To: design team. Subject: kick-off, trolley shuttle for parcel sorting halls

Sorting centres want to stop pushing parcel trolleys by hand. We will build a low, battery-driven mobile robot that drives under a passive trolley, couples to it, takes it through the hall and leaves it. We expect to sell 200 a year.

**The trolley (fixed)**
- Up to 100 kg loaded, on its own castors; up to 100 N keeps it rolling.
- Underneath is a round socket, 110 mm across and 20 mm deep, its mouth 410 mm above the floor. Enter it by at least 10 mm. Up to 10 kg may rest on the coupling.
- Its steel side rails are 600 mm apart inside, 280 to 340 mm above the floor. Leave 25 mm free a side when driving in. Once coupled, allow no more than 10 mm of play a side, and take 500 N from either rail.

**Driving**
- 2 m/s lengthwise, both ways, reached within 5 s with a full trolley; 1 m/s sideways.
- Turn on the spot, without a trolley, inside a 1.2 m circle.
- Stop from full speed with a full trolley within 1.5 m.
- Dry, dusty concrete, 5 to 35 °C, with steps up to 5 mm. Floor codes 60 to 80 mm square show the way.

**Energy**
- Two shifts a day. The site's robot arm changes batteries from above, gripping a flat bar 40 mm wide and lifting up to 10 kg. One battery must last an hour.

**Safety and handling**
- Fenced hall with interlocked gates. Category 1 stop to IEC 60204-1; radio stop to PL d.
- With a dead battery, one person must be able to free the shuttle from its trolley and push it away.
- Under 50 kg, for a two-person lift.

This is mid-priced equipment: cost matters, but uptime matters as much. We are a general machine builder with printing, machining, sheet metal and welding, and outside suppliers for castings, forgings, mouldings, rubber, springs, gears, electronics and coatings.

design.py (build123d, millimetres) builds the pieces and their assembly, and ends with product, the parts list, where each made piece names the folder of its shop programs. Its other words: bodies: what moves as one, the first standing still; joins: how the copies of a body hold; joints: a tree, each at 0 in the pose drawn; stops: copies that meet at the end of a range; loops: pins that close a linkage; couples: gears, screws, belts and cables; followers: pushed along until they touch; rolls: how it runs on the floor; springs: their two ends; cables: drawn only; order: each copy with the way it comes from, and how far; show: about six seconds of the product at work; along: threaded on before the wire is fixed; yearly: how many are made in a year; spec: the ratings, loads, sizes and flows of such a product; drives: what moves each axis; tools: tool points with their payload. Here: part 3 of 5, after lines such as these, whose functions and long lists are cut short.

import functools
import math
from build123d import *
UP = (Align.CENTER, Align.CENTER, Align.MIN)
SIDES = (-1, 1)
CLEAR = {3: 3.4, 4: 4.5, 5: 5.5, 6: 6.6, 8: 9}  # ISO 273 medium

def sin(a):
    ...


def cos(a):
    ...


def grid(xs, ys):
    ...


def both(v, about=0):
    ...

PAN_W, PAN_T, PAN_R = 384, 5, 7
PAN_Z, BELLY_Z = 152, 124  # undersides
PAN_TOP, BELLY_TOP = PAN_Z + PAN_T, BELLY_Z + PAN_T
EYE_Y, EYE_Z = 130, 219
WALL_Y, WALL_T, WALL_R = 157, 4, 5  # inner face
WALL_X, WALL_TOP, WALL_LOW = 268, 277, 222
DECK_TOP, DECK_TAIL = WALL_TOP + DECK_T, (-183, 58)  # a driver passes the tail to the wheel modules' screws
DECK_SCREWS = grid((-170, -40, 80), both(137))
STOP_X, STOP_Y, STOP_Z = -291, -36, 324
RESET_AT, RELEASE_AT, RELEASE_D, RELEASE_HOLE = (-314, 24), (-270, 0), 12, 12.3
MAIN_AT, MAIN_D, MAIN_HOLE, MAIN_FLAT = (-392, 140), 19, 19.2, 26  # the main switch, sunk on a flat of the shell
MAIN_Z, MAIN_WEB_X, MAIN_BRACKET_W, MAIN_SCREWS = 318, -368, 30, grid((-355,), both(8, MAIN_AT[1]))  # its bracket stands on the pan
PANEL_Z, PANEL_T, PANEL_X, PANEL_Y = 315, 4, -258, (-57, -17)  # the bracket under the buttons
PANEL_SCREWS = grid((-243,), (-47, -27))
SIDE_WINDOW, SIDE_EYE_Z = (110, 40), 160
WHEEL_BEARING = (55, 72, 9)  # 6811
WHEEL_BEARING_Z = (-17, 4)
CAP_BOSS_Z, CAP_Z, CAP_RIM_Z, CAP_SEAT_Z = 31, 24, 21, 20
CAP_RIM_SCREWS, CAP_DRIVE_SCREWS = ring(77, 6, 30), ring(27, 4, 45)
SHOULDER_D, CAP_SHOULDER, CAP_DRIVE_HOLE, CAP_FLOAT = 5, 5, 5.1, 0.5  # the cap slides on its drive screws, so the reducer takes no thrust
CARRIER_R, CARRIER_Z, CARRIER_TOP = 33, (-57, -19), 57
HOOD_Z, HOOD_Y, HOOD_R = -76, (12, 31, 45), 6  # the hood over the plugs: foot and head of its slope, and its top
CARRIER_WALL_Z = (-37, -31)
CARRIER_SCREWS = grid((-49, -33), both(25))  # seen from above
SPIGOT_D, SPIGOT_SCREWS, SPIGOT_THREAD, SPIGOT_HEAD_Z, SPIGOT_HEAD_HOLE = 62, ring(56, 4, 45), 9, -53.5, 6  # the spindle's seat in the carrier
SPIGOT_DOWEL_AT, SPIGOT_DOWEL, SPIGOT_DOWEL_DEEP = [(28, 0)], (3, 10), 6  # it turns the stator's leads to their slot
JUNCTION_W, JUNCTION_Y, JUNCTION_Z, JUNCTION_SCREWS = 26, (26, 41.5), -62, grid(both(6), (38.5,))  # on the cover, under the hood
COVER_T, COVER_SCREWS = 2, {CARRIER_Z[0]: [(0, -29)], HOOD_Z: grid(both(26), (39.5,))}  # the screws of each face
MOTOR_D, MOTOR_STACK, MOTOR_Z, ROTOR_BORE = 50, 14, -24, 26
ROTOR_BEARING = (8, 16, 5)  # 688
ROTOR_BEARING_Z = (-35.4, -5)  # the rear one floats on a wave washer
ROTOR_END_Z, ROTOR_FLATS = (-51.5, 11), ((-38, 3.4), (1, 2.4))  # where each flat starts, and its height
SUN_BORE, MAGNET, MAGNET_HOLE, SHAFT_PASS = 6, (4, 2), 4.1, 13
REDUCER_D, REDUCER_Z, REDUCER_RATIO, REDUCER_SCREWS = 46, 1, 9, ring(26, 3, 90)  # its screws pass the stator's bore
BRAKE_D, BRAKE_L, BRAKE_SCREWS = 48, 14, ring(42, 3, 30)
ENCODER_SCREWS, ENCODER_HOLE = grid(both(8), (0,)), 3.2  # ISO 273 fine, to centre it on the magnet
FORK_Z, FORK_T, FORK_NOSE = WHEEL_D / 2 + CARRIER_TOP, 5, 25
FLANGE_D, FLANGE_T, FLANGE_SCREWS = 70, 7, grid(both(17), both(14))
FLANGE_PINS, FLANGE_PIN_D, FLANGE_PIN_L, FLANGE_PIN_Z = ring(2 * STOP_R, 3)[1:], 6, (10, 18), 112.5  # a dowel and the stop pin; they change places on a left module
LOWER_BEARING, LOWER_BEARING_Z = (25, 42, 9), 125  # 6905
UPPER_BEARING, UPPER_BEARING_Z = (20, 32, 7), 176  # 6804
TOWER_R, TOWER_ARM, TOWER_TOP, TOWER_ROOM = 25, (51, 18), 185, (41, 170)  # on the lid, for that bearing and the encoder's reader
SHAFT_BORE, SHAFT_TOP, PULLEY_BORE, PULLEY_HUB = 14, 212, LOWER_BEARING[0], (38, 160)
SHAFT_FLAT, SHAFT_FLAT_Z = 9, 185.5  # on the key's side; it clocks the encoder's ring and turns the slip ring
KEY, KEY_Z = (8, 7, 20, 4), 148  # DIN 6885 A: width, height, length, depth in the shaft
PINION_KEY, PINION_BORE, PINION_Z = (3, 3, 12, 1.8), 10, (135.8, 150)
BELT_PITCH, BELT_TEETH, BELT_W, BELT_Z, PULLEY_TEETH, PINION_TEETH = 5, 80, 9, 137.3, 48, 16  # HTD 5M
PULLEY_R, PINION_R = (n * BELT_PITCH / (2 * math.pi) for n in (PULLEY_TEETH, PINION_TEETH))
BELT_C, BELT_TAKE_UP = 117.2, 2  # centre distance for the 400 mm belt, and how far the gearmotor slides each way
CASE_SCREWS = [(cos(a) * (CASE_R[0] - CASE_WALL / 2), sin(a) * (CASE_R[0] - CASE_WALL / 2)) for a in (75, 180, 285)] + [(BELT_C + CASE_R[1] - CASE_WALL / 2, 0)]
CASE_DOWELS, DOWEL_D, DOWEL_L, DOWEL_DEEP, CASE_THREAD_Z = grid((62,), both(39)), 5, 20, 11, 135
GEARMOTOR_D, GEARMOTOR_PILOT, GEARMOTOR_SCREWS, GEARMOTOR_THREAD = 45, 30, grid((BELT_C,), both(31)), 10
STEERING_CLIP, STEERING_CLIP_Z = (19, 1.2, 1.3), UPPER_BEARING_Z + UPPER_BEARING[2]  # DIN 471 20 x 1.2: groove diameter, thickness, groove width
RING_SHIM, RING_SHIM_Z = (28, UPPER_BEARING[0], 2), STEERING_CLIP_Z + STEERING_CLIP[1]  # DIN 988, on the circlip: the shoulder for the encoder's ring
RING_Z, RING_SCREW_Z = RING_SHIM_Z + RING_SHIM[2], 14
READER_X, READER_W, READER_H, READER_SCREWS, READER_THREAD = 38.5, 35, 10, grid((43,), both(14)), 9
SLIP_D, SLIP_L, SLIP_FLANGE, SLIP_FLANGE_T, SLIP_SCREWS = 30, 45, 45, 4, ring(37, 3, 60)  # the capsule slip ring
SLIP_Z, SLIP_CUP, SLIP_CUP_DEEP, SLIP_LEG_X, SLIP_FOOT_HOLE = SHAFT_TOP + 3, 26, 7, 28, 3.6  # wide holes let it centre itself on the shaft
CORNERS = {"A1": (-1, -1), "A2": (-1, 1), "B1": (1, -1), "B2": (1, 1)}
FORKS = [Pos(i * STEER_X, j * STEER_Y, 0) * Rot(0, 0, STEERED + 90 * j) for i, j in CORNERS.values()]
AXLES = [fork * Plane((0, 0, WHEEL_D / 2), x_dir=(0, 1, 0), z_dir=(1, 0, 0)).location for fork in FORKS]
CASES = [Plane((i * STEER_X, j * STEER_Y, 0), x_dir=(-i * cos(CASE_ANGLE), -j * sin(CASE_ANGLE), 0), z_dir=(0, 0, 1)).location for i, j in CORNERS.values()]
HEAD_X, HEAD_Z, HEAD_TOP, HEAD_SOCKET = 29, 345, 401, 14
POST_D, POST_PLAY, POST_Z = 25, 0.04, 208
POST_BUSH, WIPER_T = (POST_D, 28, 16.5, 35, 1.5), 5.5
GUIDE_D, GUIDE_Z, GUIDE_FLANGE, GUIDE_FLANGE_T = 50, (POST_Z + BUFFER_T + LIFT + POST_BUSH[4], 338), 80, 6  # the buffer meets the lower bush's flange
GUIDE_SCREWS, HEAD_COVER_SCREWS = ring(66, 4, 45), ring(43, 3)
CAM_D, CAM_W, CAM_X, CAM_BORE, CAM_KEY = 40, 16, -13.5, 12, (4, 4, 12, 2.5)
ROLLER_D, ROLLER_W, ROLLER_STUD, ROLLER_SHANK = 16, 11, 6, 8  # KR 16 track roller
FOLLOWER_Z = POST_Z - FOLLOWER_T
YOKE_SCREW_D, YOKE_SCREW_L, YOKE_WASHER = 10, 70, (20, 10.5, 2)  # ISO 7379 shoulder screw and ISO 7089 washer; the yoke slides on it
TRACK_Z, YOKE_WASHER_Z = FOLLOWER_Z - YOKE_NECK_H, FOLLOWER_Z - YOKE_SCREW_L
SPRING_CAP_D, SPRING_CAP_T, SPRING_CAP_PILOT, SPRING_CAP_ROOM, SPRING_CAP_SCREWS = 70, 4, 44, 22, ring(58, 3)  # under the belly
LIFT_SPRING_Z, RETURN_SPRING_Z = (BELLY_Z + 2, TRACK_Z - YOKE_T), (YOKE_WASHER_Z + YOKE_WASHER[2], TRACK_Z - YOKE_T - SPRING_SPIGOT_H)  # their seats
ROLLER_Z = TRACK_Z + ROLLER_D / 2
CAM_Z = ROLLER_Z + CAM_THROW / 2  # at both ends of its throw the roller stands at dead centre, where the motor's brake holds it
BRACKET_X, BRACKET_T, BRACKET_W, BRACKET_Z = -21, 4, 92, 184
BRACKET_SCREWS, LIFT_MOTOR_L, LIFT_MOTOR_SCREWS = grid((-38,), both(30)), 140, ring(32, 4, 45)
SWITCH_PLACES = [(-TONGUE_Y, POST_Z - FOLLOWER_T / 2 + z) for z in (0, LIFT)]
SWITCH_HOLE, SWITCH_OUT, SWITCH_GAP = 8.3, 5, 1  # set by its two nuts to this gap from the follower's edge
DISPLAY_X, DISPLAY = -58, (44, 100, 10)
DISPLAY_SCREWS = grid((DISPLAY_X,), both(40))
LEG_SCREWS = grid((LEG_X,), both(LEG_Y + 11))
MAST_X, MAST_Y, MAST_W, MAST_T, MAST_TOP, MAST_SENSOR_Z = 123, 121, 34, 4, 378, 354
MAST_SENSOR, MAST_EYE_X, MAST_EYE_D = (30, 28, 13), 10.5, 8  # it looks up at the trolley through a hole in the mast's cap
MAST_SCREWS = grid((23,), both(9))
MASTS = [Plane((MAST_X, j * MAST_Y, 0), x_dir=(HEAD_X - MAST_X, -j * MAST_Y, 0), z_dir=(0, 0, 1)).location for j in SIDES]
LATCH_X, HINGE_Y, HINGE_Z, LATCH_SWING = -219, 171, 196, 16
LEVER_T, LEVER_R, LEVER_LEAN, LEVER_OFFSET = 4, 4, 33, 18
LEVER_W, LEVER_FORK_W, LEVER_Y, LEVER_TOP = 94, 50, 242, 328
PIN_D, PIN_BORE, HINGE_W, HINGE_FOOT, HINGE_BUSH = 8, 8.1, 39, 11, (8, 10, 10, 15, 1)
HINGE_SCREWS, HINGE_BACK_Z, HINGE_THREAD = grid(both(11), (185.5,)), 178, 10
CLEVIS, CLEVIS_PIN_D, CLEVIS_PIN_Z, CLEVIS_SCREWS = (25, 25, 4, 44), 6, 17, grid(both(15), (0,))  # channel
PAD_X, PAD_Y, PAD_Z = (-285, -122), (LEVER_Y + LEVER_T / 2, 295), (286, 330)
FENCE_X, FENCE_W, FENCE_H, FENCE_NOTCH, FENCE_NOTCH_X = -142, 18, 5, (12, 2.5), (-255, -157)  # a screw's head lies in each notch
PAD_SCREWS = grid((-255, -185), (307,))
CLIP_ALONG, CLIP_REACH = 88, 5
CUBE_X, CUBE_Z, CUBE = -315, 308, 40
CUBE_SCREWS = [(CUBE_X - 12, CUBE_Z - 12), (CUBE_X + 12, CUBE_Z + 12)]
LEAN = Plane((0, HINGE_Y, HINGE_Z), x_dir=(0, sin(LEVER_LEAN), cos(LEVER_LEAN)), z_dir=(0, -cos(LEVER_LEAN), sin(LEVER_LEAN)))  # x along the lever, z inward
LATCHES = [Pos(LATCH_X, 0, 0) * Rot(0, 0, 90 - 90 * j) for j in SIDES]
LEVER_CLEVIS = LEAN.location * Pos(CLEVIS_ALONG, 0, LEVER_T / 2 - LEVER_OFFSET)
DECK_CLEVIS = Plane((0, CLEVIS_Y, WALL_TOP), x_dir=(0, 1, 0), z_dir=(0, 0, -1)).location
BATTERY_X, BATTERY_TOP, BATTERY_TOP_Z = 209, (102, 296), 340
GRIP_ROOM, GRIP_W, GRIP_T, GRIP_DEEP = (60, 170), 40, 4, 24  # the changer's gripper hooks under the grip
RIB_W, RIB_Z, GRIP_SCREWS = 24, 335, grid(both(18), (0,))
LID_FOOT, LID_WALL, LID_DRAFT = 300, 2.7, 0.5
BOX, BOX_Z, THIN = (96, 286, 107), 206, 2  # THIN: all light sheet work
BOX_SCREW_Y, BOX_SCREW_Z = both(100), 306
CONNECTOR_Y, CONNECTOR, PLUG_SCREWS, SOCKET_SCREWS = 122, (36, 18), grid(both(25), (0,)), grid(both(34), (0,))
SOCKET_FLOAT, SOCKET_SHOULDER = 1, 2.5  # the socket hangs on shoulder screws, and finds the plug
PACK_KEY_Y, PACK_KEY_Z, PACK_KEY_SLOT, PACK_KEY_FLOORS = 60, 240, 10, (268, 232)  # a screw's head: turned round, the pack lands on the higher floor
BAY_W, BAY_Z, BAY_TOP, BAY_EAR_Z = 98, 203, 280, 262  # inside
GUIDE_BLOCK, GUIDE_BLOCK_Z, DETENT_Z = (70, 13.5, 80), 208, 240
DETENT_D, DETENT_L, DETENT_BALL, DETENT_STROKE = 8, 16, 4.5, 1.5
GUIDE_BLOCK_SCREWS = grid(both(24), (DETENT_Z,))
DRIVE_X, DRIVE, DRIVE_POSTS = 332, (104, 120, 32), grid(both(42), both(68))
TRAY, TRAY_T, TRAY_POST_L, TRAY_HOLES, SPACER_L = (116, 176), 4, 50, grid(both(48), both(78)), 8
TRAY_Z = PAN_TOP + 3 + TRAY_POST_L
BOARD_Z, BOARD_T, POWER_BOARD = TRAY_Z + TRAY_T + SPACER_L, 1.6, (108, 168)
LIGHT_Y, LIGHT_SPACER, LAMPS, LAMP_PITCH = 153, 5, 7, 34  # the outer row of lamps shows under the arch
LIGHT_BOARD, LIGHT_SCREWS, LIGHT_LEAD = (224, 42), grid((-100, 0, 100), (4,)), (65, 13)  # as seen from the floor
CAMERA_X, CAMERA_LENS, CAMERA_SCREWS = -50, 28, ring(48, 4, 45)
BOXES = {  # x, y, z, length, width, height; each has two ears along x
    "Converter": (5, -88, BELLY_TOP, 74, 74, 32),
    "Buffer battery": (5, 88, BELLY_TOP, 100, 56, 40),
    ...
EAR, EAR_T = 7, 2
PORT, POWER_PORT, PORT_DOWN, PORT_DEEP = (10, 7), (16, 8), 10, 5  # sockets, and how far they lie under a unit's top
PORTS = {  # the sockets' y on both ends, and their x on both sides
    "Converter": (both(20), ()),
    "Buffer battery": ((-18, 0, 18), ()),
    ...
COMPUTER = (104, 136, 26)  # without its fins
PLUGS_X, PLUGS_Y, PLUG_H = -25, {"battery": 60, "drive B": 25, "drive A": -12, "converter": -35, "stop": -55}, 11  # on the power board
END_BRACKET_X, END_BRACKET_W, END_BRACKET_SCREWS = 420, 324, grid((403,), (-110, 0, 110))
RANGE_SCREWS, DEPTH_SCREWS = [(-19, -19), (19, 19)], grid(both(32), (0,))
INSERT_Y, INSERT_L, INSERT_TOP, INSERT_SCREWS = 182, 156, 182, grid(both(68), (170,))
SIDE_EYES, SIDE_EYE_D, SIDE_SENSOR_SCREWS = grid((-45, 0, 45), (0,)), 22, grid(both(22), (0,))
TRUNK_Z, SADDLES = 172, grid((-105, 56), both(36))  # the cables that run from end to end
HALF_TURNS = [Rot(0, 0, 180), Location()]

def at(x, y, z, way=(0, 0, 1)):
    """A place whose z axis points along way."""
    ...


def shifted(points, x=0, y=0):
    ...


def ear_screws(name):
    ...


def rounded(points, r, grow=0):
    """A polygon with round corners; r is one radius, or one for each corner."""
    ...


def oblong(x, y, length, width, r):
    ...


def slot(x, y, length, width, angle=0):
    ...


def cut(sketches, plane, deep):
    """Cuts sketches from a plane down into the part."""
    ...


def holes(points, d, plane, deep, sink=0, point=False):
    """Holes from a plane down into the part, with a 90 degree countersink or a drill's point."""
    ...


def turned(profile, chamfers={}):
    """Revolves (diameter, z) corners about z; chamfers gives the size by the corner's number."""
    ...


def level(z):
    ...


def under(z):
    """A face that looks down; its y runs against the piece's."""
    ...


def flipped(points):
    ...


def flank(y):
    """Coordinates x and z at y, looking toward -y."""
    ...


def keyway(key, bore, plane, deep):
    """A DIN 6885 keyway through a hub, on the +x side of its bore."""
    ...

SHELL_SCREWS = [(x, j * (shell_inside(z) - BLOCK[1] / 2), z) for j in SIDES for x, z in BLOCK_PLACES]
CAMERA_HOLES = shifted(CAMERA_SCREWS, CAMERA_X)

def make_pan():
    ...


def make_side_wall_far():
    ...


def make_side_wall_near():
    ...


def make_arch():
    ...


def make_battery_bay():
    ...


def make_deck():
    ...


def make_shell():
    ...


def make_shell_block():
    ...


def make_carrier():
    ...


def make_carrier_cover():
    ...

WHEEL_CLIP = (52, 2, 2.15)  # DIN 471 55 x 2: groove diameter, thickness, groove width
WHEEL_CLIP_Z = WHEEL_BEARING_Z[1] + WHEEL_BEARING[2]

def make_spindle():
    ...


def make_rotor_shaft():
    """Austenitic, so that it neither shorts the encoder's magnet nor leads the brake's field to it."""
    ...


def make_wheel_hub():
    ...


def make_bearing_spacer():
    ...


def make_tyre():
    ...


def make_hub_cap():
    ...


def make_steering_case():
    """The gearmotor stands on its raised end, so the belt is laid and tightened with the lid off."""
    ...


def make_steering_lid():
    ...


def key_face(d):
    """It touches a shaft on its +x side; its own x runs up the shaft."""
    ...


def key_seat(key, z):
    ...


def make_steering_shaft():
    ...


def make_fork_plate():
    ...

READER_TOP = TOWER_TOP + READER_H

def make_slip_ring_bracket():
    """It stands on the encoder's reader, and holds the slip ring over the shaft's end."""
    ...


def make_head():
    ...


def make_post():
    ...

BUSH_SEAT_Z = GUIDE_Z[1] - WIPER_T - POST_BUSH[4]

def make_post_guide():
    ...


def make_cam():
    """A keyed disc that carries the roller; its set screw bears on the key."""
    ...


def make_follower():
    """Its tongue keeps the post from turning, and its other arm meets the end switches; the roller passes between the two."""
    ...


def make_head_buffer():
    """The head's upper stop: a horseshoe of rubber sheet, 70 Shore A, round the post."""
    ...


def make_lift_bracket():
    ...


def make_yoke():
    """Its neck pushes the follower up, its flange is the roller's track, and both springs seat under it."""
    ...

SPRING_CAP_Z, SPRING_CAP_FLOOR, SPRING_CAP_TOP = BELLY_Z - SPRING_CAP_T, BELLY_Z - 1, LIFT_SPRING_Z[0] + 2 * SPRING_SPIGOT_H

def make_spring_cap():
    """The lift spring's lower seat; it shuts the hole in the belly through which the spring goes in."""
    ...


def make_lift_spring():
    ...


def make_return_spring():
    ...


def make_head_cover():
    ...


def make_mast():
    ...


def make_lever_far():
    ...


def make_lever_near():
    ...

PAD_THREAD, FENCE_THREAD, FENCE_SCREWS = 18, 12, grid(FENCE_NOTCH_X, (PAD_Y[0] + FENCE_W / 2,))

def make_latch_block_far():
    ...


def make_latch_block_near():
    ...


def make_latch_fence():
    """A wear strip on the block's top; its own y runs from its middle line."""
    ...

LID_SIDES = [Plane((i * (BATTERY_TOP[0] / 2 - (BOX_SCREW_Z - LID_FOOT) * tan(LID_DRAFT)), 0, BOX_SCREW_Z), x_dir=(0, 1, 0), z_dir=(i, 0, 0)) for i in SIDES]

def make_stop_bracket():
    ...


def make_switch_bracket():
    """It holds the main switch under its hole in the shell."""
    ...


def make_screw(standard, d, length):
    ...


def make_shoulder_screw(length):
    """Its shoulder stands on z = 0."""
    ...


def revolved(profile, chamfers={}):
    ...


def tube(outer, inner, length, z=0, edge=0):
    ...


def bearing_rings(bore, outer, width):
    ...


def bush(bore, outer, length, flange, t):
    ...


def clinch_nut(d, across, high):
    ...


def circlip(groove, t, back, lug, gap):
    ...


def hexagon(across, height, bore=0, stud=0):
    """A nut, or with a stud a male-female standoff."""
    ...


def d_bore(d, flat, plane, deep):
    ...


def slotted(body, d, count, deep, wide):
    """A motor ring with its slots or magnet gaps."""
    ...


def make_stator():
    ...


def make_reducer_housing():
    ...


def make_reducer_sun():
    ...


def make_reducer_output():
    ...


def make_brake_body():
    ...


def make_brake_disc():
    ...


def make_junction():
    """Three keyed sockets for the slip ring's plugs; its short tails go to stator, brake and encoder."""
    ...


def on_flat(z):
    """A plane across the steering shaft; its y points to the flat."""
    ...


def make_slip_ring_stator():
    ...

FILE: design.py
def make_slip_ring_rotor():
    """Its cup slips over the shaft's end, and shuts the bore."""
    low, top = SHAFT_TOP - SLIP_CUP_DEEP, SLIP_Z + SLIP_L - 5
    with BuildPart() as rotor:
        turned([(0, low), (SLIP_CUP, low), (SLIP_CUP, SLIP_Z - 0.3), (16, SLIP_Z - 0.3), (16, top), (0, top)], {1: 0.5})
        d_bore(UPPER_BEARING[0] + 0.1, SHAFT_FLAT + 0.05, on_flat(SHAFT_TOP + 0.3), SLIP_CUP_DEEP + 0.3)
    return rotor.part


def make_wheel_encoder():
    with BuildPart() as encoder:
        add(tube(24, 0, 4))
        holes(ENCODER_SCREWS, 3, level(4), 4)
    return encoder.part


BELT_LEAN = math.asin((PULLEY_R - PINION_R) / BELT_C)
BELT_RUN = BELT_C * math.cos(BELT_LEAN)
BELT_LAND, BELT_BACK, BELT_TOOTH = 0.57, 1.17, [(-1.5, 0), (-0.8, 1.9), (0.8, 1.9), (1.5, 0)]


def on_belt(s, h):
    """The point s along the belt from the back of the big pulley, and h outside its pitch line."""
    half = BELT_TEETH * BELT_PITCH / 2
    if s > half:
        x, y = on_belt(2 * half - s, h)
        return x, -y
    wrap = PULLEY_R * (math.pi / 2 + BELT_LEAN)
    if s < wrap:
        return -(PULLEY_R + h) * math.cos(s / PULLEY_R), (PULLEY_R + h) * math.sin(s / PULLEY_R)
    if s < wrap + BELT_RUN:
        return (PULLEY_R + h) * math.sin(BELT_LEAN) + (s - wrap) * math.cos(BELT_LEAN), (PULLEY_R + h) * math.cos(BELT_LEAN) - (s - wrap) * math.sin(BELT_LEAN)
    return BELT_C + (PINION_R + h) * math.cos((half - s) / PINION_R), (PINION_R + h) * math.sin((half - s) / PINION_R)


def make_belt():
    wrap, half = PULLEY_R * (math.pi / 2 + BELT_LEAN), BELT_TEETH * BELT_PITCH / 2
    a, b = on_belt(wrap, BELT_BACK), on_belt(wrap + BELT_RUN, BELT_BACK)
    with BuildPart() as belt:
        with BuildSketch():
            with BuildLine():
                Line(a, b)
                ThreePointArc(b, on_belt(half, BELT_BACK), (b[0], -b[1]))
                Line((b[0], -b[1]), (a[0], -a[1]))
                ThreePointArc((a[0], -a[1]), on_belt(0, BELT_BACK), a)
            make_face()
            Polygon(*[on_belt((k + 0.5) * BELT_PITCH + u, -BELT_LAND - deep) for k in range(BELT_TEETH) for u, deep in BELT_TOOTH][::-1], align=None, mode=Mode.SUBTRACT)
        extrude(amount=BELT_W, dir=(0, 0, 1))
    return belt.part


def pulley_teeth(teeth):
    r = teeth * BELT_PITCH / (2 * math.pi)
    turn = lambda k, u: ((k + 0.5) * BELT_PITCH + u * 1.2) / r
    return rounded([((r - BELT_LAND - 1.1 * deep) * math.cos(turn(k, u)), (r - BELT_LAND - 1.1 * deep) * math.sin(turn(k, u))) for k in range(teeth) for u, deep in BELT_TOOTH], 0)


def make_pulley():
    low, (hub, top) = LOWER_BEARING_Z + LOWER_BEARING[2], PULLEY_HUB
    with BuildPart() as pulley:
        turned([(0, low), (30, low), (30, BELT_Z - 1.3), (81, BELT_Z - 1.3), (81, BELT_Z - 0.3), (hub, BELT_Z - 0.3), (hub, top), (0, top)], {6: 0.5})
        extrude(level(BELT_Z - 0.3) * pulley_teeth(PULLEY_TEETH), BELT_W + 0.5, dir=(0, 0, 1))
        holes([(0, 0)], PULLEY_BORE, level(top), top - low)
        keyway(KEY, PULLEY_BORE, level(top), top - low)
    return pulley.part


def make_pinion():
    (low, top), (under_belt, over_belt) = PINION_Z, both(BELT_W / 2 + 0.3, BELT_Z + BELT_W / 2)
    with BuildPart() as pinion:
        turned([(0, low), (28, low), (28, under_belt), (17, under_belt), (17, over_belt), (28, over_belt), (28, over_belt + 1.2), (17, over_belt + 1.2), (17, top), (0, top)])
        extrude(level(under_belt) * pulley_teeth(PINION_TEETH), over_belt - under_belt, dir=(0, 0, 1))
        holes([(0, 0)], PINION_BORE, level(top), top - low, sink=PINION_BORE + 0.6)
        keyway(PINION_KEY, PINION_BORE, level(top), top - low)
    return pinion.part


def make_gearmotor_case():
    with BuildPart() as case:
        turned([(0, -1.5), (GEARMOTOR_PILOT, -1.5), (GEARMOTOR_PILOT, 0), (GEARMOTOR_D - 3, 0), (GEARMOTOR_D - 3, 22), (GEARMOTOR_D, 22), (GEARMOTOR_D, 42), (0, 42)], {6: 1})
        extrude(oblong(0, 0, 30, 74, 8), 4, dir=(0, 0, 1))
        holes([(0, 0)], PINION_BORE + 2.2, level(8), 10)
        cut([slot(0, y, CLEAR[4] + 2 * BELT_TAKE_UP, CLEAR[4]) for _, y in GEARMOTOR_SCREWS], level(4), 4)
    return case.part


PINION_KEY_Z, PINION_SHAFT_END, PINION_THREAD = sum(PINION_Z) / 2, PINION_Z[0] + 0.3, 10  # the end screw draws the pinion against the shaft's shoulder


def make_gearmotor_shaft():
    shoulder, top = PINION_Z[1], PAN_Z + 7.9
    with BuildPart() as shaft:
        turned([(0, PINION_SHAFT_END), (PINION_BORE, PINION_SHAFT_END), (PINION_BORE, shoulder), (PINION_BORE + 2, shoulder), (PINION_BORE + 2, top), (0, top)], {1: 0.4})
        cut([key_seat(PINION_KEY, PINION_KEY_Z)], key_face(PINION_BORE), PINION_KEY[3])
        holes([(0, 0)], 4, under(PINION_SHAFT_END), PINION_THREAD)
    return shaft.part


def make_lift_motor_shaft():
    """It lies as the cam does."""
    inside = BRACKET_X - CAM_X - 7.9
    with BuildPart() as shaft:
        add(tube(CAM_BORE, 0, CAM_W - 0.5 - inside, inside, 0.4))
        cut([key_seat(CAM_KEY, CAM_W / 2)], key_face(CAM_BORE), CAM_KEY[3])
    return shaft.part


def make_roller_stud():
    """Its collar stands on z = 0."""
    end = ROLLER_W + 1.2
    with BuildPart() as stud:
        turned([(0, -CAM_W), (ROLLER_STUD, -CAM_W), (ROLLER_STUD, 0), (12.5, 0), (12.5, 0.55), (9, 0.55), (9, end - 0.55), (12.5, end - 0.55), (12.5, end), (0, end)], {1: 0.6})
        with BuildSketch(level(end)):
            RegularPolygon(2, 6, major_radius=False)
        extrude(amount=-3, mode=Mode.SUBTRACT)
    return stud.part


def make_yoke_screw():
    """Its shoulder's end lies on z = 0."""
    top = YOKE_SCREW_L + 7
    with BuildPart() as screw:
        turned([(0, -13), (8, -13), (8, 0), (YOKE_SCREW_D - 0.03, 0), (YOKE_SCREW_D - 0.03, YOKE_SCREW_L), (16, YOKE_SCREW_L), (16, top), (0, top)], {1: 0.75, 6: 0.6})
        with BuildSketch(level(top)):
            RegularPolygon(2.5, 6, major_radius=False)
        extrude(amount=-4.2, mode=Mode.SUBTRACT)
    return screw.part


def make_encoder_ring():
    with BuildPart() as encoder:
        turned([(0, 0), (51, 0), (51, 10), (33, 10), (33, 18), (0, 18)], {4: 0.5})
        d_bore(UPPER_BEARING[0] + 0.02, SHAFT_FLAT + 0.02, on_flat(18), 18)
        holes([(0, RING_SCREW_Z)], 4, Plane.YZ.offset(16.5), 8.5)
    return encoder.part


def make_encoder_reader():
    with BuildPart() as reader:
        extrude(oblong(READER_X, 0, 25, READER_W, 1.5), READER_H, dir=(0, 0, 1))
        cut([slot(x, y, 5.4, 3.4) for x, y in READER_SCREWS], level(READER_H), READER_H)
    return reader.part


def make_lift_motor():
    with BuildPart() as motor:
        turned([(CAM_BORE + 0.2, -2.5), (25, -2.5), (25, 0), (42, 0), (42, 50), (41.8, 50), (41.8, LIFT_MOTOR_L), (0, LIFT_MOTOR_L), (0, 8), (CAM_BORE + 0.2, 8)], {3: 0.4, 6: 1.2})
        holes(LIFT_MOTOR_SCREWS, 4, under(0), 8)
    return motor.part


def make_actuator_barrel():
    with BuildPart() as barrel:
        extrude(level(26) * oblong(0, 0, 34, 26, 6), 70, dir=(0, 0, 1))  # motor and gears
        add(tube(20, 0, 32, 96))
        extrude(Plane.YZ * slot(0, 13, 40, 14, 90), CLEVIS[0] / 2 - CLEVIS[2] - 0.3, both=True)
        holes([(0, 0)], CLEVIS_PIN_D + 0.05, Plane.YZ.offset(15), 30)
        holes([(0, 0)], 12.1, level(128), 70)
    return barrel.part


def make_actuator_rod():
    with BuildPart() as rod:
        add(tube(12, 0, 84, -90))
        with Locations(Rot(0, 90, 0)):
            Cylinder(7, CLEVIS[0] - 2 * CLEVIS[2] - 0.6)
        holes([(0, 0)], CLEVIS_PIN_D + 0.05, Plane.YZ.offset(15), 30)
    return rod.part


def unit(length, width, height, threads=(), d=3, eyes=(), eye=(0, 0), r=3):
    """A boxed unit on z = 0, with tapped holes in its underside and round eyes on its top."""
    with BuildPart() as box:
        extrude(oblong(0, 0, length, width, r), height, dir=(0, 0, 1))
        chamfer(box.edges().group_by(Axis.Z)[-1], 0.8)
        if threads:
            holes(flipped(threads), d, under(0), min(height - 1, 7))
        for x, y in eyes:
            add(Pos(x, y, height) * revolved([(0, 0), (eye[0], 0), (eye[0], eye[1]), (eye[0] - 4, eye[1]), (eye[0] - 6, eye[1] - 1), (0, eye[1] - 1)]))
    return box.part


def keyed(u, size=PORT):
    """A socket with one corner cut off."""
    x, y = (v / 2 for v in size)
    return rounded([(u - x, -y), (u + x, -y), (u + x, y - 2), (u + x - 2, y), (u - x, y)], 0)


def wired_unit(name, length, width, height):
    """A boxed unit with keyed sockets for the harness, sunk into its four faces."""
    ends, sides = PORTS[name]
    with BuildPart() as box:
        add(unit(length, width, height))
        for i in SIDES:
            cut(map(keyed, ends), Plane((i * length / 2, 0, height - PORT_DOWN), x_dir=(0, 1, 0), z_dir=(i, 0, 0)), PORT_DEEP)
            cut(map(keyed, sides), Plane((0, i * width / 2, height - PORT_DOWN), x_dir=(1, 0, 0), z_dir=(0, i, 0)), PORT_DEEP)
    return box.part


def make_eared_box(name):
    length = BOXES[name][3]
    with BuildPart() as box:
        add(wired_unit(name, *BOXES[name][3:]))
        extrude(oblong(0, 0, length + 4 * EAR, 20, 4), EAR_T, dir=(0, 0, 1))
        holes(grid(both(length / 2 + EAR), (0,)), CLEAR[4], level(EAR_T), EAR_T)
    return box.part


def make_servo_drive():
    with BuildPart() as drive:
        add(wired_unit("Servo drive", *DRIVE))
        cut([keyed(PLUGS_Y["drive B"], POWER_PORT)], Plane((-DRIVE[0] / 2, 0, DRIVE[2] - PORT_DOWN), x_dir=(0, 1, 0), z_dir=(-1, 0, 0)), PORT_DEEP)
        extrude(oblong(0, 0, DRIVE[0], 150, 3), 3, dir=(0, 0, 1))
        holes(DRIVE_POSTS, CLEAR[4], level(3), 3)
    return drive.part


def make_computer():
    with BuildPart() as computer:
        add(wired_unit("Computer", *COMPUTER))
        extrude(oblong(0, 0, *POWER_BOARD, 3), BOARD_T, dir=(0, 0, 1))
        holes(TRAY_HOLES, CLEAR[3], level(BOARD_T), BOARD_T)
        with Locations((0, 0, COMPUTER[2])):
            with GridLocations(0, 12, 1, 11):
                Box(COMPUTER[0] - 10, 3, 10, align=UP)  # fins
    return computer.part


def make_floor_camera():
    with BuildPart() as camera:
        add(unit(44, 44, 38, CAMERA_SCREWS))
        add(tube(CAMERA_LENS, 0, PAN_T, -PAN_T))
    return camera.part


def make_connector(screws, d, body, nose):
    """A blind-mate half: a flange on z = 0 with its body above; a nose below, or else a mouth."""
    with BuildPart() as half:
        extrude(oblong(0, 0, 2 * screws[1][0] + 12, CONNECTOR[1] + 6, 3), 6, dir=(0, 0, 1))
        extrude(oblong(0, 0, CONNECTOR[0] + 6, CONNECTOR[1] + 6, 3), body, dir=(0, 0, 1))
        holes(screws, d, level(6), 6)
        if nose:
            extrude(oblong(0, 0, *CONNECTOR, 3), nose, dir=(0, 0, -1))
            chamfer(half.edges().group_by(Axis.Z)[0], 2.5)
        else:
            cut([oblong(0, 0, CONNECTOR[0] + 0.4, CONNECTOR[1] + 0.4, 3)], under(0), body - 6)
            chamfer(max(half.faces().sort_by(Axis.Z)[0].inner_wires(), key=lambda wire: wire.length).edges(), 1)
    return half.part


def make_stop_body():
    with BuildPart() as body:
        turned([(0, -13), (22, -13), (22, 0), (29.5, 0), (29.5, 11), (18.2, 11), (18.2, 0.9), (0, 0.9)], {4: 1})
    return body.part


def make_plunger_body():
    bore = DETENT_BALL + 0.1
    with BuildPart() as body:
        turned([(0, -DETENT_L), (DETENT_D, -DETENT_L), (DETENT_D, 0), (bore - 0.3, 0), (bore, -0.4), (bore, -10), (0, -10)], {1: 0.6, 2: 0.6})
        cut([oblong(0, 0, DETENT_D + 2, 1.2, 0)], under(-DETENT_L), 1.5)
    return body.part


def make_ball(d):
    with BuildPart() as ball:
        Sphere(d / 2)
    return ball.part


def make_key(key, d, z):
    """In its seat, on the +x side of a shaft along z."""
    with BuildPart() as part:
        extrude(key_face(d).offset(-key[3]) * key_seat(key, z), key[1], dir=(1, 0, 0))
    return part.part


def make_cable_saddle():
    high = TRUNK_Z - BELLY_TOP
    with BuildPart() as saddle:
        turned([(0, -4.5), (4, -4.5), (4, 0), (12, 0), (12, 3), (7, 3), (7, high - 5), (0, high - 5)])
        extrude(Plane.YZ * oblong(0, high, 26, 12, 4), 3.5, both=True)
        extrude(Plane.YZ * oblong(0, high, 22, 8, 2), 4, both=True, mode=Mode.SUBTRACT)
    return saddle.part


def make_cable_clip():
    """It grips the sheet on its +x side, and the cable along z."""
    with BuildPart() as clip:
        extrude(oblong(0.5, 0, 19, LEVER_T + 4, 2), 5, both=True)
        extrude(oblong(6, 0, 12, LEVER_T, 0), 5, both=True, mode=Mode.SUBTRACT)
        holes([(-CLIP_REACH, 0)], 4, level(5), 10)
    return clip.part


def make_range_sensor():
    return unit(50, 50, 14, RANGE_SCREWS, eyes=[(0, 0)], eye=(44, 5))

def make_trolley_sensor():
    """Its lens is on its +x end."""
    with BuildPart() as sensor:
        add(unit(*MAST_SENSOR, ENCODER_SCREWS))
        holes([(0, MAST_EYE_X - MAST_T / 2)], MAST_EYE_D - 2, Plane.YZ.offset(MAST_SENSOR[0] / 2), 0.5)
    return sensor.part


def make_side_sensor():
    with BuildPart() as sensor:
        extrude(oblong(0, 0, 116, 32, 4), 30, dir=(0, 0, -1))
        for x, y in SIDE_EYES:
            add(Pos(x, y) * revolved([(0, 0), (SIDE_EYE_D, 0), (SIDE_EYE_D, 4), (SIDE_EYE_D - 5, 4), (SIDE_EYE_D - 7, 2.5), (0, 2.5)]))
        holes(SIDE_SENSOR_SCREWS, 3, level(0), 7)
    return sensor.part


# ---------------------------------------------------------------- places

ABOVE, BELOW, RIGHT, LEFT = (0, 0, 1), (0, 0, -1), (1, 0, 0), (-1, 0, 0)
FLIP = Rot(180, 0, 0)
SHAFT_LINE = Plane((BRACKET_X, 0, CAM_Z), x_dir=(0, 1, 0), z_dir=LEFT).location
CAM_LINE = Plane((CAM_X, 0, CAM_Z), x_dir=ABOVE, z_dir=RIGHT).location
ROLLER_AT = at(CAM_X + CAM_W, 0, ROLLER_Z, RIGHT)
PINIONS = [case * Pos(BELT_C, 0, 0) for case in CASES]
STOP_PINS, FLANGE_DOWELS = ([fork * Pos(*FLANGE_PINS[i * j != hand], FLANGE_PIN_Z) for fork, (i, j) in zip(FORKS, CORNERS.values())] for hand in (1, -1))
END_FACES = [turn * Plane((END_BRACKET_X, 0, EYE_Z), x_dir=(0, 1, 0), z_dir=RIGHT).location for turn in HALF_TURNS]
SIDE_FACES = [turn * Plane((0, INSERT_Y - THIN, SIDE_EYE_Z), x_dir=RIGHT, z_dir=(0, 1, 0)).location for turn in HALF_TURNS]
MAST_FACES = [mast * Plane((MAST_T / 2, 0, MAST_SENSOR_Z), x_dir=ABOVE, z_dir=RIGHT).location for mast in MASTS]
CUBE_FACES = [Plane((CUBE_X, j * PAD_Y[0], CUBE_Z), x_dir=RIGHT, z_dir=(0, j, 0)).location for j in SIDES]
CUBE_THREADS = [(x - CUBE_X, z - CUBE_Z) for x, z in CUBE_SCREWS]
CUBE_TURNS = [Location(), Rot(0, 0, 90)]
GUIDE_BLOCKS = [Pos(BATTERY_X, 0, 0) * turn * Pos(0, WALL_Y, 0) for turn in HALF_TURNS]
DETENTS = [block * at(0, -GUIDE_BLOCK[1], DETENT_Z, (0, -1, 0)) for block in GUIDE_BLOCKS]
DRIVES = [turn * Pos(DRIVE_X, 0, 0) for turn in HALF_TURNS]
CLEVISES = [latch * clevis for clevis in (LEVER_CLEVIS, DECK_CLEVIS) for latch in LATCHES]
PINS = [Plane(clevis.position + Plane(clevis).z_dir * CLEVIS_PIN_Z + Vector(CLEVIS[0] / 2, 0, 0), z_dir=LEFT).location for clevis in CLEVISES]
HINGE_PINS = [at(LATCH_X + LEVER_FORK_W / 2, j * HINGE_Y, HINGE_Z, LEFT) for j in SIDES]
LIGHTS = [turn * Pos(0, LIGHT_Y, BELLY_Z - LIGHT_SPACER) * FLIP for turn in HALF_TURNS]
CONNECTOR_AT, SOCKET_Z = Pos(BATTERY_X, CONNECTOR_Y, 0), BAY_Z - SOCKET_SHOULDER
PACK_KEY = at(BATTERY_X + BOX[0] / 2, PACK_KEY_Y, PACK_KEY_Z, RIGHT)
CELLS, CELLS_Y = (78, 246, BATTERY_TOP_Z - GRIP_DEEP - LID_WALL - BOX_Z - THIN), -16


def on_web(j, along, x):
    """A point in the middle plane of a latch lever's leaning web."""
    _, y, z = LEAN.from_local_coords((along, 0, -LEVER_OFFSET))
    return Vector(x, j * y, z)


CLIPS = [Plane(on_web(j, CLIP_ALONG, LATCH_X - LEVER_W / 2), x_dir=RIGHT, z_dir=(0, j * sin(LEVER_LEAN), cos(LEVER_LEAN))).location for j in SIDES]


def spots(places, points, z, way=ABOVE):
    return [place * at(x, y, z, way) for place in places for x, y in points]


HERE, CENTRE = [Location()], [(0, 0)]
SCREWS = {  # standard, thread, length, places; all that go into metal have a thread-locking patch
    "Reducer screw": ("ISO10642", 3, 10, spots(AXLES, REDUCER_SCREWS, ROTOR_BEARING_Z[1], BELOW)),
    "Spindle screw": ("ISO4762", 3, 30, spots(AXLES, SPIGOT_SCREWS, SPIGOT_HEAD_Z, BELOW)),
    "Brake screw": ("ISO4762", 3, 20, spots(AXLES, BRAKE_SCREWS, CARRIER_WALL_Z[0] - BRAKE_L, BELOW)),
    "Encoder screw": ("ISO7380", 3, 5, spots(AXLES, ENCODER_SCREWS, CARRIER_Z[0] - COVER_T, BELOW)),
    "Cover screw": ("ISO7380", 3, 8, [axle * at(x, y, z - COVER_T, BELOW) for axle in AXLES for z, points in COVER_SCREWS.items() for x, y in points]),
    "Junction screw": ("ISO7380", 3, 6, spots(AXLES, JUNCTION_SCREWS, HOOD_Z - COVER_T, BELOW)),
    "Cap rim screw": ("ISO10642", 3, 10, spots(AXLES, CAP_RIM_SCREWS, CAP_RIM_Z)),
    "Flange screw": ("ISO10642", 5, 12, spots(FORKS, FLANGE_SCREWS, FORK_Z, BELOW)),
    "Carrier screw": ("ISO10642", 5, 16, spots(FORKS, CARRIER_SCREWS, FORK_Z + FORK_T)),
    "Pinion screw": ("ISO4762", 4, 10, spots(PINIONS, CENTRE, PINION_Z[0] - 1, BELOW)),
    "Gearmotor screw": ("ISO4762", 4, 12, spots(CASES, GEARMOTOR_SCREWS, PAN_Z + 4)),
    "Module screw": ("ISO4762", 5, 20, spots(CASES, CASE_SCREWS, PAN_TOP)),
    "Ring set screw": ("ISO4026", 4, 6, spots(FORKS, [(SHAFT_FLAT + 6, 0)], RING_Z + RING_SCREW_Z, RIGHT)),
    "Reader screw": ("ISO4762", 3, 20, spots(CASES, READER_SCREWS, READER_TOP + THIN)),
    "Slip ring screw": ("ISO7380", 3, 6, spots(CASES, SLIP_SCREWS, SLIP_Z - THIN, BELOW)),
    "Deck screw": ("ISO7380", 5, 12, spots(HERE, DECK_SCREWS, DECK_TOP)),
    "Guide screw": ("ISO4762", 5, 12, spots(HERE, shifted(GUIDE_SCREWS, HEAD_X), DECK_TOP + GUIDE_FLANGE_T)),
    "Bracket screw": ("ISO4762", 4, 10, spots(HERE, BRACKET_SCREWS, DECK_TOP)),
    "Lift motor screw": ("ISO7380", 4, 10, spots([SHAFT_LINE], LIFT_MOTOR_SCREWS, -BRACKET_T, BELOW)),
    "Cam set screw": ("ISO4026", 5, 10, [CAM_LINE * at(CAM_BORE / 2 + CAM_KEY[1] - CAM_KEY[3] + 10, 0, CAM_W / 2, RIGHT)]),
    "Spring cap screw": ("ISO7380", 4, 10, spots(HERE, shifted(SPRING_CAP_SCREWS, HEAD_X), SPRING_CAP_Z, BELOW)),
    "Head screw": ("ISO10642", 8, 55, [at(HEAD_X, 0, HEAD_TOP)]),
    "Head cover screw": ("ISO7380", 3, 8, spots(HERE, shifted(HEAD_COVER_SCREWS, HEAD_X), GUIDE_Z[1] + THIN)),
    "Display screw": ("ISO7380", 3, 8, spots(HERE, DISPLAY_SCREWS, GUIDE_Z[1], BELOW)),
    "Mast screw": ("ISO7380", 4, 8, spots(MASTS, MAST_SCREWS, DECK_TOP + MAST_T)),
    "Leg screw": ("ISO7380", 4, 6, spots(HERE, LEG_SCREWS, DECK_TOP + THIN)),
    "Panel screw": ("ISO4762", 4, 10, spots(HERE, PANEL_SCREWS, DECK_TOP)),
    "Switch bracket screw": ("ISO7380", 4, 8, spots(HERE, MAIN_SCREWS, PAN_TOP + PANEL_T)),
    "Trolley sensor screw": ("ISO7380", 3, 8, spots(MAST_FACES, ENCODER_SCREWS, -MAST_T, BELOW)),
    "Clevis screw": ("ISO4762", 4, 8, spots(CLEVISES, CLEVIS_SCREWS, CLEVIS[2])),
    "Hinge foot screw": ("ISO4762", 5, 16, spots(LATCHES, HINGE_SCREWS, PAN_TOP + HINGE_FOOT)),
    "Hinge back screw": ("ISO4762", 5, 12, spots(LATCHES, [(0, WALL_Y)], HINGE_BACK_Z, (0, -1, 0))),
    "Latch block screw": ("ISO4762", 6, 20, [at(x, j * (LEVER_Y - LEVER_T / 2), z, (0, -j, 0)) for j in SIDES for x, z in PAD_SCREWS]),
    "Fence screw": ("ISO7380", 4, 12, [at(x, j * y, PAD_Z[1] + FENCE_H - FENCE_NOTCH[1]) for j in SIDES for x, y in FENCE_SCREWS]),
    "Latch sensor screw": ("ISO4762", 4, 10, [at(x, j * (LEVER_Y - LEVER_T / 2), z, (0, -j, 0)) for j in SIDES for x, z in CUBE_SCREWS]),
    "Battery guide screw": ("ISO4762", 5, 16, [block * at(x, WALL_T, z, (0, 1, 0)) for block in GUIDE_BLOCKS for x, z in GUIDE_BLOCK_SCREWS]),
    "Pack key screw": ("ISO4762", 4, 6, [PACK_KEY]),
    "Plug screw": ("ISO7380", 3, 8, spots([CONNECTOR_AT], PLUG_SCREWS, BOX_Z, BELOW)),
    "Battery top screw": ("ISO10642", 3, 8, [Pos(BATTERY_X, y, 0) * side.location for side in LID_SIDES for y in BOX_SCREW_Y]),
    "Grip screw": ("ISO7380", 3, 6, spots(HERE, shifted(GRIP_SCREWS, BATTERY_X), RIB_Z - LID_WALL, BELOW)),
    "Tray screw": ("ISO7380", 4, 10, spots(DRIVES, DRIVE_POSTS, TRAY_Z + TRAY_T)),
    "Board screw": ("ISO7380", 3, 6, spots(DRIVES, TRAY_HOLES, BOARD_Z + BOARD_T)),
    "Light screw": ("ISO7380", 3, 10, spots(LIGHTS, LIGHT_SCREWS, BOARD_T)),
    "Camera screw": ("ISO7380", 3, 10, spots(HERE, CAMERA_HOLES, BELLY_Z, BELOW)),
    "Box screw": ("ISO4762", 4, 6, [at(x, y, box[2] + EAR_T) for name, box in BOXES.items() for x, y in ear_screws(name)]),
    "End bracket screw": ("ISO7380", 4, 6, spots(HALF_TURNS, END_BRACKET_SCREWS, PAN_TOP + THIN)),
    "End sensor screw": ("ISO7380", 3, 8, spots(END_FACES, [p for y in both(EYE_Y) for p in shifted(RANGE_SCREWS, y)] + DEPTH_SCREWS, -THIN, BELOW)),
    "Insert screw": ("ISO7380", 4, 6, spots(HALF_TURNS, INSERT_SCREWS, BELLY_TOP + THIN)),
    "Side sensor screw": ("ISO7380", 3, 8, spots(SIDE_FACES, SIDE_SENSOR_SCREWS, THIN)),
    "Shell screw": ("ISO7380", 5, 12, [at(x, y, z - PAN_T, BELOW) for x, y, z in SHELL_SCREWS]),
}


def screws(name):
    standard, d, length, places = SCREWS[name]
    return placed(make_screw(standard, d, length), places)


def placed(piece, places, shift=Location()):
    return [place * shift * piece for place in places]


def stacked(piece, places, heights):
    return [place * Pos(0, 0, z) * piece for place in places for z in heights]


if __name__ == "__main__":
    wheel_inner, wheel_outer = bearing_rings(*WHEEL_BEARING)
    rotor_inner, rotor_outer = bearing_rings(*ROTOR_BEARING)
    lower_inner, lower_outer = bearing_rings(*LOWER_BEARING)
    upper_inner, upper_outer = bearing_rings(*UPPER_BEARING)
    battery, stop = Pos(BATTERY_X, 0, 0), Pos(STOP_X, STOP_Y, PANEL_Z)
    reset, release, main = Pos(*RESET_AT, PANEL_Z), Pos(*RELEASE_AT, PANEL_Z), Pos(*MAIN_AT, MAIN_Z)
    switches = [at(BRACKET_X + BRACKET_T + SWITCH_OUT, y, z, LEFT) for y, z in SWITCH_PLACES]
    stop_head = revolved([(0, 6), (18, 6), (18, 20), (32, 20), (40, 33), (40, 38), (0, 39)], {5: 1.5})
    assembly = Compound(children=[
        Location() * make_pan(),  # Pan-1
        Location() * make_side_wall_near(),  # Near side wall-1
        Location() * make_side_wall_far(),  # Far side wall-1
        *placed(make_arch(), [turn * flank(-PAN_W / 2).location for turn in HALF_TURNS[::-1]]),  # Arch
        battery * make_battery_bay(),  # Battery bay-1
        *placed(clinch_nut(5, 8.7, 2), spots(HERE, DECK_SCREWS, WALL_TOP - WALL_T, BELOW)),  # Clinch nut
        Location() * make_deck(),  # Deck-1
        *screws("Deck screw"),  # Deck screw
        Location() * make_shell(),  # Shell-1
        *placed(make_shell_block(), [Pos(x, y, z) * HALF_TURNS[y > 0] for x, y, z in SHELL_SCREWS]),  # Shell block
        *placed(tube(6, 5, 8, -8), [at(*p, BELOW) for p in SHELL_SCREWS]),  # Shell insert
        *screws("Shell screw"),  # Shell screw
        Location() * make_stop_bracket(),  # Stop bracket-1
        *screws("Panel screw"),  # Panel screw
        stop * make_stop_body(),  # Stop button body-1
        stop * stop_head,  # Stop button head-1
        stop * tube(29, 22, 6, -PANEL_T - 6),  # Stop button nut-1
        stop * Pos(0, 0, -47) * unit(30, 38, 34),  # Stop button contacts-1
        reset * revolved([(0, -30), (20, -30), (20, -13), (22, -13), (22, 0), (29.5, 0), (29.5, 10), (24, 10), (23, 10.5), (0, 10.5)], {6: 1}),  # Reset button-1
        reset * tube(29, 22, 6, -PANEL_T - 6),  # Reset button nut-1
        release * revolved([(0, -24), (10, -24), (10, -12), (RELEASE_D, -12), (RELEASE_D, 0), (15, 0), (14, 1.5), (10, 1.5), (10, 14), (0, 14)]),  # Release button-1
        release * Pos(0, 0, -PANEL_T - 3) * hexagon(15, 3, RELEASE_D),  # Release button nut-1
        Location() * make_switch_bracket(),  # Switch bracket-1
        *screws("Switch bracket screw"),  # Switch bracket screw
        main * revolved([(0, -30), (17, -30), (17, -16), (MAIN_D, -16), (MAIN_D, 0), (22, 0), (22, 2), (14.5, 2), (14.5, 5), (0, 5)], {6: 1, 8: 0.5}),  # Main switch-1
        main * Pos(0, 0, -PANEL_T - 3) * hexagon(22, 3, MAIN_D),  # Main switch nut-1
        *placed(make_carrier(), AXLES),  # Carrier
        *placed(make_carrier_cover(), AXLES),  # Carrier cover
        *screws("Cover screw"),  # Cover screw
        *placed(make_spindle(), AXLES),  # Spindle
        *placed(tube(SPIGOT_DOWEL[0], 0, SPIGOT_DOWEL[1], edge=0.3), spots(AXLES, SPIGOT_DOWEL_AT, CARRIER_WALL_Z[1] - SPIGOT_DOWEL_DEEP)),  # Spindle dowel
        *screws("Spindle screw"),  # Spindle screw
        *placed(make_stator(), AXLES, Pos(0, 0, MOTOR_Z)),  # Wheel stator
        *placed(slotted(tube(33.8, ROTOR_BORE, MOTOR_STACK + 4, -2), 33.8, 20, 2, 0.5), AXLES, Pos(0, 0, MOTOR_Z)),  # Wheel rotor
        *placed(make_rotor_shaft(), AXLES),  # Rotor shaft
        *stacked(rotor_inner, AXLES, ROTOR_BEARING_Z),  # Rotor bearing inner
        *stacked(rotor_outer, AXLES, ROTOR_BEARING_Z),  # Rotor bearing outer
        *placed(tube(15.8, SHAFT_PASS, 0.8), AXLES, Pos(0, 0, ROTOR_BEARING_Z[0] - 0.8)),  # Wave washer
        *placed(make_junction(), AXLES),  # Lead junction
        *screws("Junction screw"),  # Junction screw
        *placed(make_reducer_housing(), AXLES),  # Reducer housing
        *placed(make_reducer_sun(), AXLES),  # Reducer sun
        *placed(make_reducer_output(), AXLES),  # Reducer output
        *screws("Reducer screw"),  # Reducer screw
        *placed(make_brake_body(), AXLES, Pos(0, 0, CARRIER_WALL_Z[0])),  # Brake body
        *placed(make_brake_disc(), AXLES, Pos(0, 0, CARRIER_WALL_Z[0])),  # Brake disc
        *screws("Brake screw"),  # Brake screw
        *placed(tube(MAGNET[0], 0, MAGNET[1], edge=0.15), AXLES, Pos(0, 0, ROTOR_END_Z[0])),  # Encoder magnet
        *placed(make_wheel_encoder(), AXLES, Pos(0, 0, CARRIER_Z[0])),  # Wheel encoder
        *screws("Encoder screw"),  # Encoder screw
        *stacked(wheel_inner, AXLES, WHEEL_BEARING_Z),  # Wheel bearing inner
        *stacked(wheel_outer, AXLES, WHEEL_BEARING_Z),  # Wheel bearing outer
        *placed(make_bearing_spacer(), AXLES),  # Bearing spacer
        *placed(circlip(*WHEEL_CLIP[:2], 5.4, 7.2, 9), AXLES, Pos(0, 0, WHEEL_CLIP_Z)),  # Wheel circlip
        *placed(make_wheel_hub(), AXLES),  # Wheel hub
        *placed(make_tyre(), AXLES),  # Tyre
        *placed(make_hub_cap(), AXLES),  # Hub cap
        *screws("Cap rim screw"),  # Cap rim screw
        *placed(make_shoulder_screw(CAP_SHOULDER), spots(AXLES, CAP_DRIVE_SCREWS, CAP_SEAT_Z)),  # Cap drive screw
        *placed(make_fork_plate(), FORKS, Pos(0, 0, FORK_Z)),  # Fork plate
        *screws("Flange screw"),  # Flange screw
        *screws("Carrier screw"),  # Carrier screw
        *placed(make_steering_shaft(), FORKS),  # Steering shaft
        *placed(tube(FLANGE_PIN_D, 0, FLANGE_PIN_L[0], edge=0.6), FLANGE_DOWELS),  # Flange dowel
        *placed(tube(FLANGE_PIN_D, 0, FLANGE_PIN_L[1], edge=0.6), STOP_PINS),  # Steering stop pin
        *stacked(lower_inner, FORKS, [LOWER_BEARING_Z]),  # Lower bearing inner
        *stacked(lower_outer, FORKS, [LOWER_BEARING_Z]),  # Lower bearing outer
        *stacked(upper_inner, FORKS, [UPPER_BEARING_Z]),  # Upper bearing inner
        *stacked(upper_outer, FORKS, [UPPER_BEARING_Z]),  # Upper bearing outer
        *placed(circlip(*STEERING_CLIP[:2], 2.6, 4, 3.6), FORKS, Pos(0, 0, STEERING_CLIP_Z)),  # Steering circlip
        *placed(make_key(KEY, PULLEY_BORE, KEY_Z), FORKS),  # Pulley key
        *placed(make_pulley(), FORKS),  # Steering pulley
        *placed(make_belt(), CASES, Pos(0, 0, BELT_Z)),  # Steering belt
        *placed(make_pinion(), PINIONS),  # Steering pinion
        *placed(make_key(PINION_KEY, PINION_BORE, PINION_KEY_Z), PINIONS),  # Pinion key
        *placed(tube(12, 4.3, 1), PINIONS, Pos(0, 0, PINION_Z[0] - 1)),  # Pinion washer
        *screws("Pinion screw"),  # Pinion screw
        *placed(make_steering_case(), CASES),  # Steering case
        *placed(make_steering_lid(), CASES),  # Steering lid
        *placed(tube(DOWEL_D, 0, DOWEL_L, edge=0.5), spots(CASES, CASE_DOWELS, PAN_TOP - DOWEL_L - 1)),  # Case dowel
        *placed(make_gearmotor_case(), PINIONS, Pos(0, 0, PAN_Z)),  # Steering gearmotor
        *placed(make_gearmotor_shaft(), PINIONS),  # Steering gearmotor shaft
        *screws("Gearmotor screw"),  # Gearmotor screw
        *screws("Module screw"),  # Module screw
        *placed(tube(*RING_SHIM), FORKS, Pos(0, 0, RING_SHIM_Z)),  # Ring shim
        *placed(make_encoder_ring(), FORKS, Pos(0, 0, RING_Z)),  # Steering encoder ring
        *screws("Ring set screw"),  # Ring set screw
        *placed(make_encoder_reader(), CASES, Pos(0, 0, TOWER_TOP)),  # Steering encoder reader
        *screws("Reader screw"),  # Reader screw
        *placed(make_slip_ring_bracket(), CASES),  # Slip ring bracket
        *placed(make_slip_ring_stator(), CASES),  # Slip ring stator
        *placed(make_slip_ring_rotor(), FORKS),  # Slip ring rotor
        *screws("Slip ring screw"),  # Slip ring screw
        Pos(HEAD_X, 0, 0) * make_head(),  # Head-1
        *screws("Head screw"),  # Head screw
        Pos(HEAD_X, 0, POST_Z) * make_post(),  # Post-1
        Pos(HEAD_X, 0, 0) * make_post_guide(),  # Post guide-1
        *screws("Guide screw"),  # Guide screw
        *placed(bush(*POST_BUSH), [at(HEAD_X, 0, GUIDE_Z[0], BELOW), at(HEAD_X, 0, BUSH_SEAT_Z)]),  # Post bush
        Pos(HEAD_X, 0, GUIDE_Z[1] - WIPER_T) * tube(POST_BUSH[3] + 0.6, POST_D - 1, WIPER_T, edge=0.8),  # Wiper ring-1
        Location() * make_head_cover(),  # Head cover-1
        *screws("Leg screw"),  # Leg screw
        *screws("Head cover screw"),  # Head cover screw
        Pos(DISPLAY_X, 0, GUIDE_Z[1] + THIN) * unit(*DISPLAY, shifted(DISPLAY_SCREWS, -DISPLAY_X)),  # Status display-1
        *screws("Display screw"),  # Display screw
        Pos(0, 0, FOLLOWER_Z) * make_follower(),  # Follower-1
        Pos(HEAD_X, 0, POST_Z) * make_head_buffer(),  # Head buffer-1
        Pos(HEAD_X, 0, 0) * make_yoke(),  # Yoke-1
        at(HEAD_X, 0, FOLLOWER_Z, BELOW) * make_yoke_screw(),  # Follower screw-1
        Pos(HEAD_X, 0, YOKE_WASHER_Z) * tube(*YOKE_WASHER),  # Yoke washer-1
        Pos(HEAD_X, 0, RETURN_SPRING_Z[0]) * make_return_spring(),  # Return spring-1
        Pos(HEAD_X, 0, LIFT_SPRING_Z[0]) * make_lift_spring(),  # Lift spring-1
        Pos(HEAD_X, 0, 0) * make_spring_cap(),  # Spring cap-1
        *screws("Spring cap screw"),  # Spring cap screw
        Location() * make_lift_bracket(),  # Lift bracket-1
        *screws("Bracket screw"),  # Bracket screw
        SHAFT_LINE * make_lift_motor(),  # Lift motor-1
        CAM_LINE * make_lift_motor_shaft(),  # Lift motor shaft-1
        *screws("Lift motor screw"),  # Lift motor screw
        CAM_LINE * make_cam(),  # Cam-1
        CAM_LINE * make_key(CAM_KEY, CAM_BORE, CAM_W / 2),  # Cam key-1
        ROLLER_AT * make_roller_stud(),  # Cam roller stud-1
        ROLLER_AT * tube(ROLLER_D, 9.06, ROLLER_W, 0.6, 0.3),  # Cam roller-1
        *screws("Cam set screw"),  # Cam set screw
        *placed(tube(8, 0, 30, edge=0.4), switches),  # End switch
        *stacked(hexagon(13, 4, 8), switches, (SWITCH_OUT - 4, SWITCH_OUT + BRACKET_T)),  # End switch nut
        *placed(make_mast(), MASTS),  # Sensor mast
        *screws("Mast screw"),  # Mast screw
        *placed(make_trolley_sensor(), MAST_FACES),  # Trolley sensor
        *screws("Trolley sensor screw"),  # Trolley sensor screw
        Pos(LATCH_X, 0, 0) * make_lever_near(),  # Near latch lever-1
        Pos(LATCH_X, 0, 0) * make_lever_far(),  # Far latch lever-1
        Location() * make_latch_block_near(),  # Near latch block-1
        Location() * make_latch_block_far(),  # Far latch block-1
        *screws("Latch block screw"),  # Latch block screw
        *placed(make_latch_fence(), [Pos(0, j * FENCE_SCREWS[0][1], PAD_Z[1]) for j in SIDES]),  # Latch fence
        *screws("Fence screw"),  # Fence screw
        *placed(unit(CUBE, CUBE, 36, CUBE_THREADS, 4), [face * turn for face, turn in zip(CUBE_FACES, CUBE_TURNS)]),  # Latch sensor body
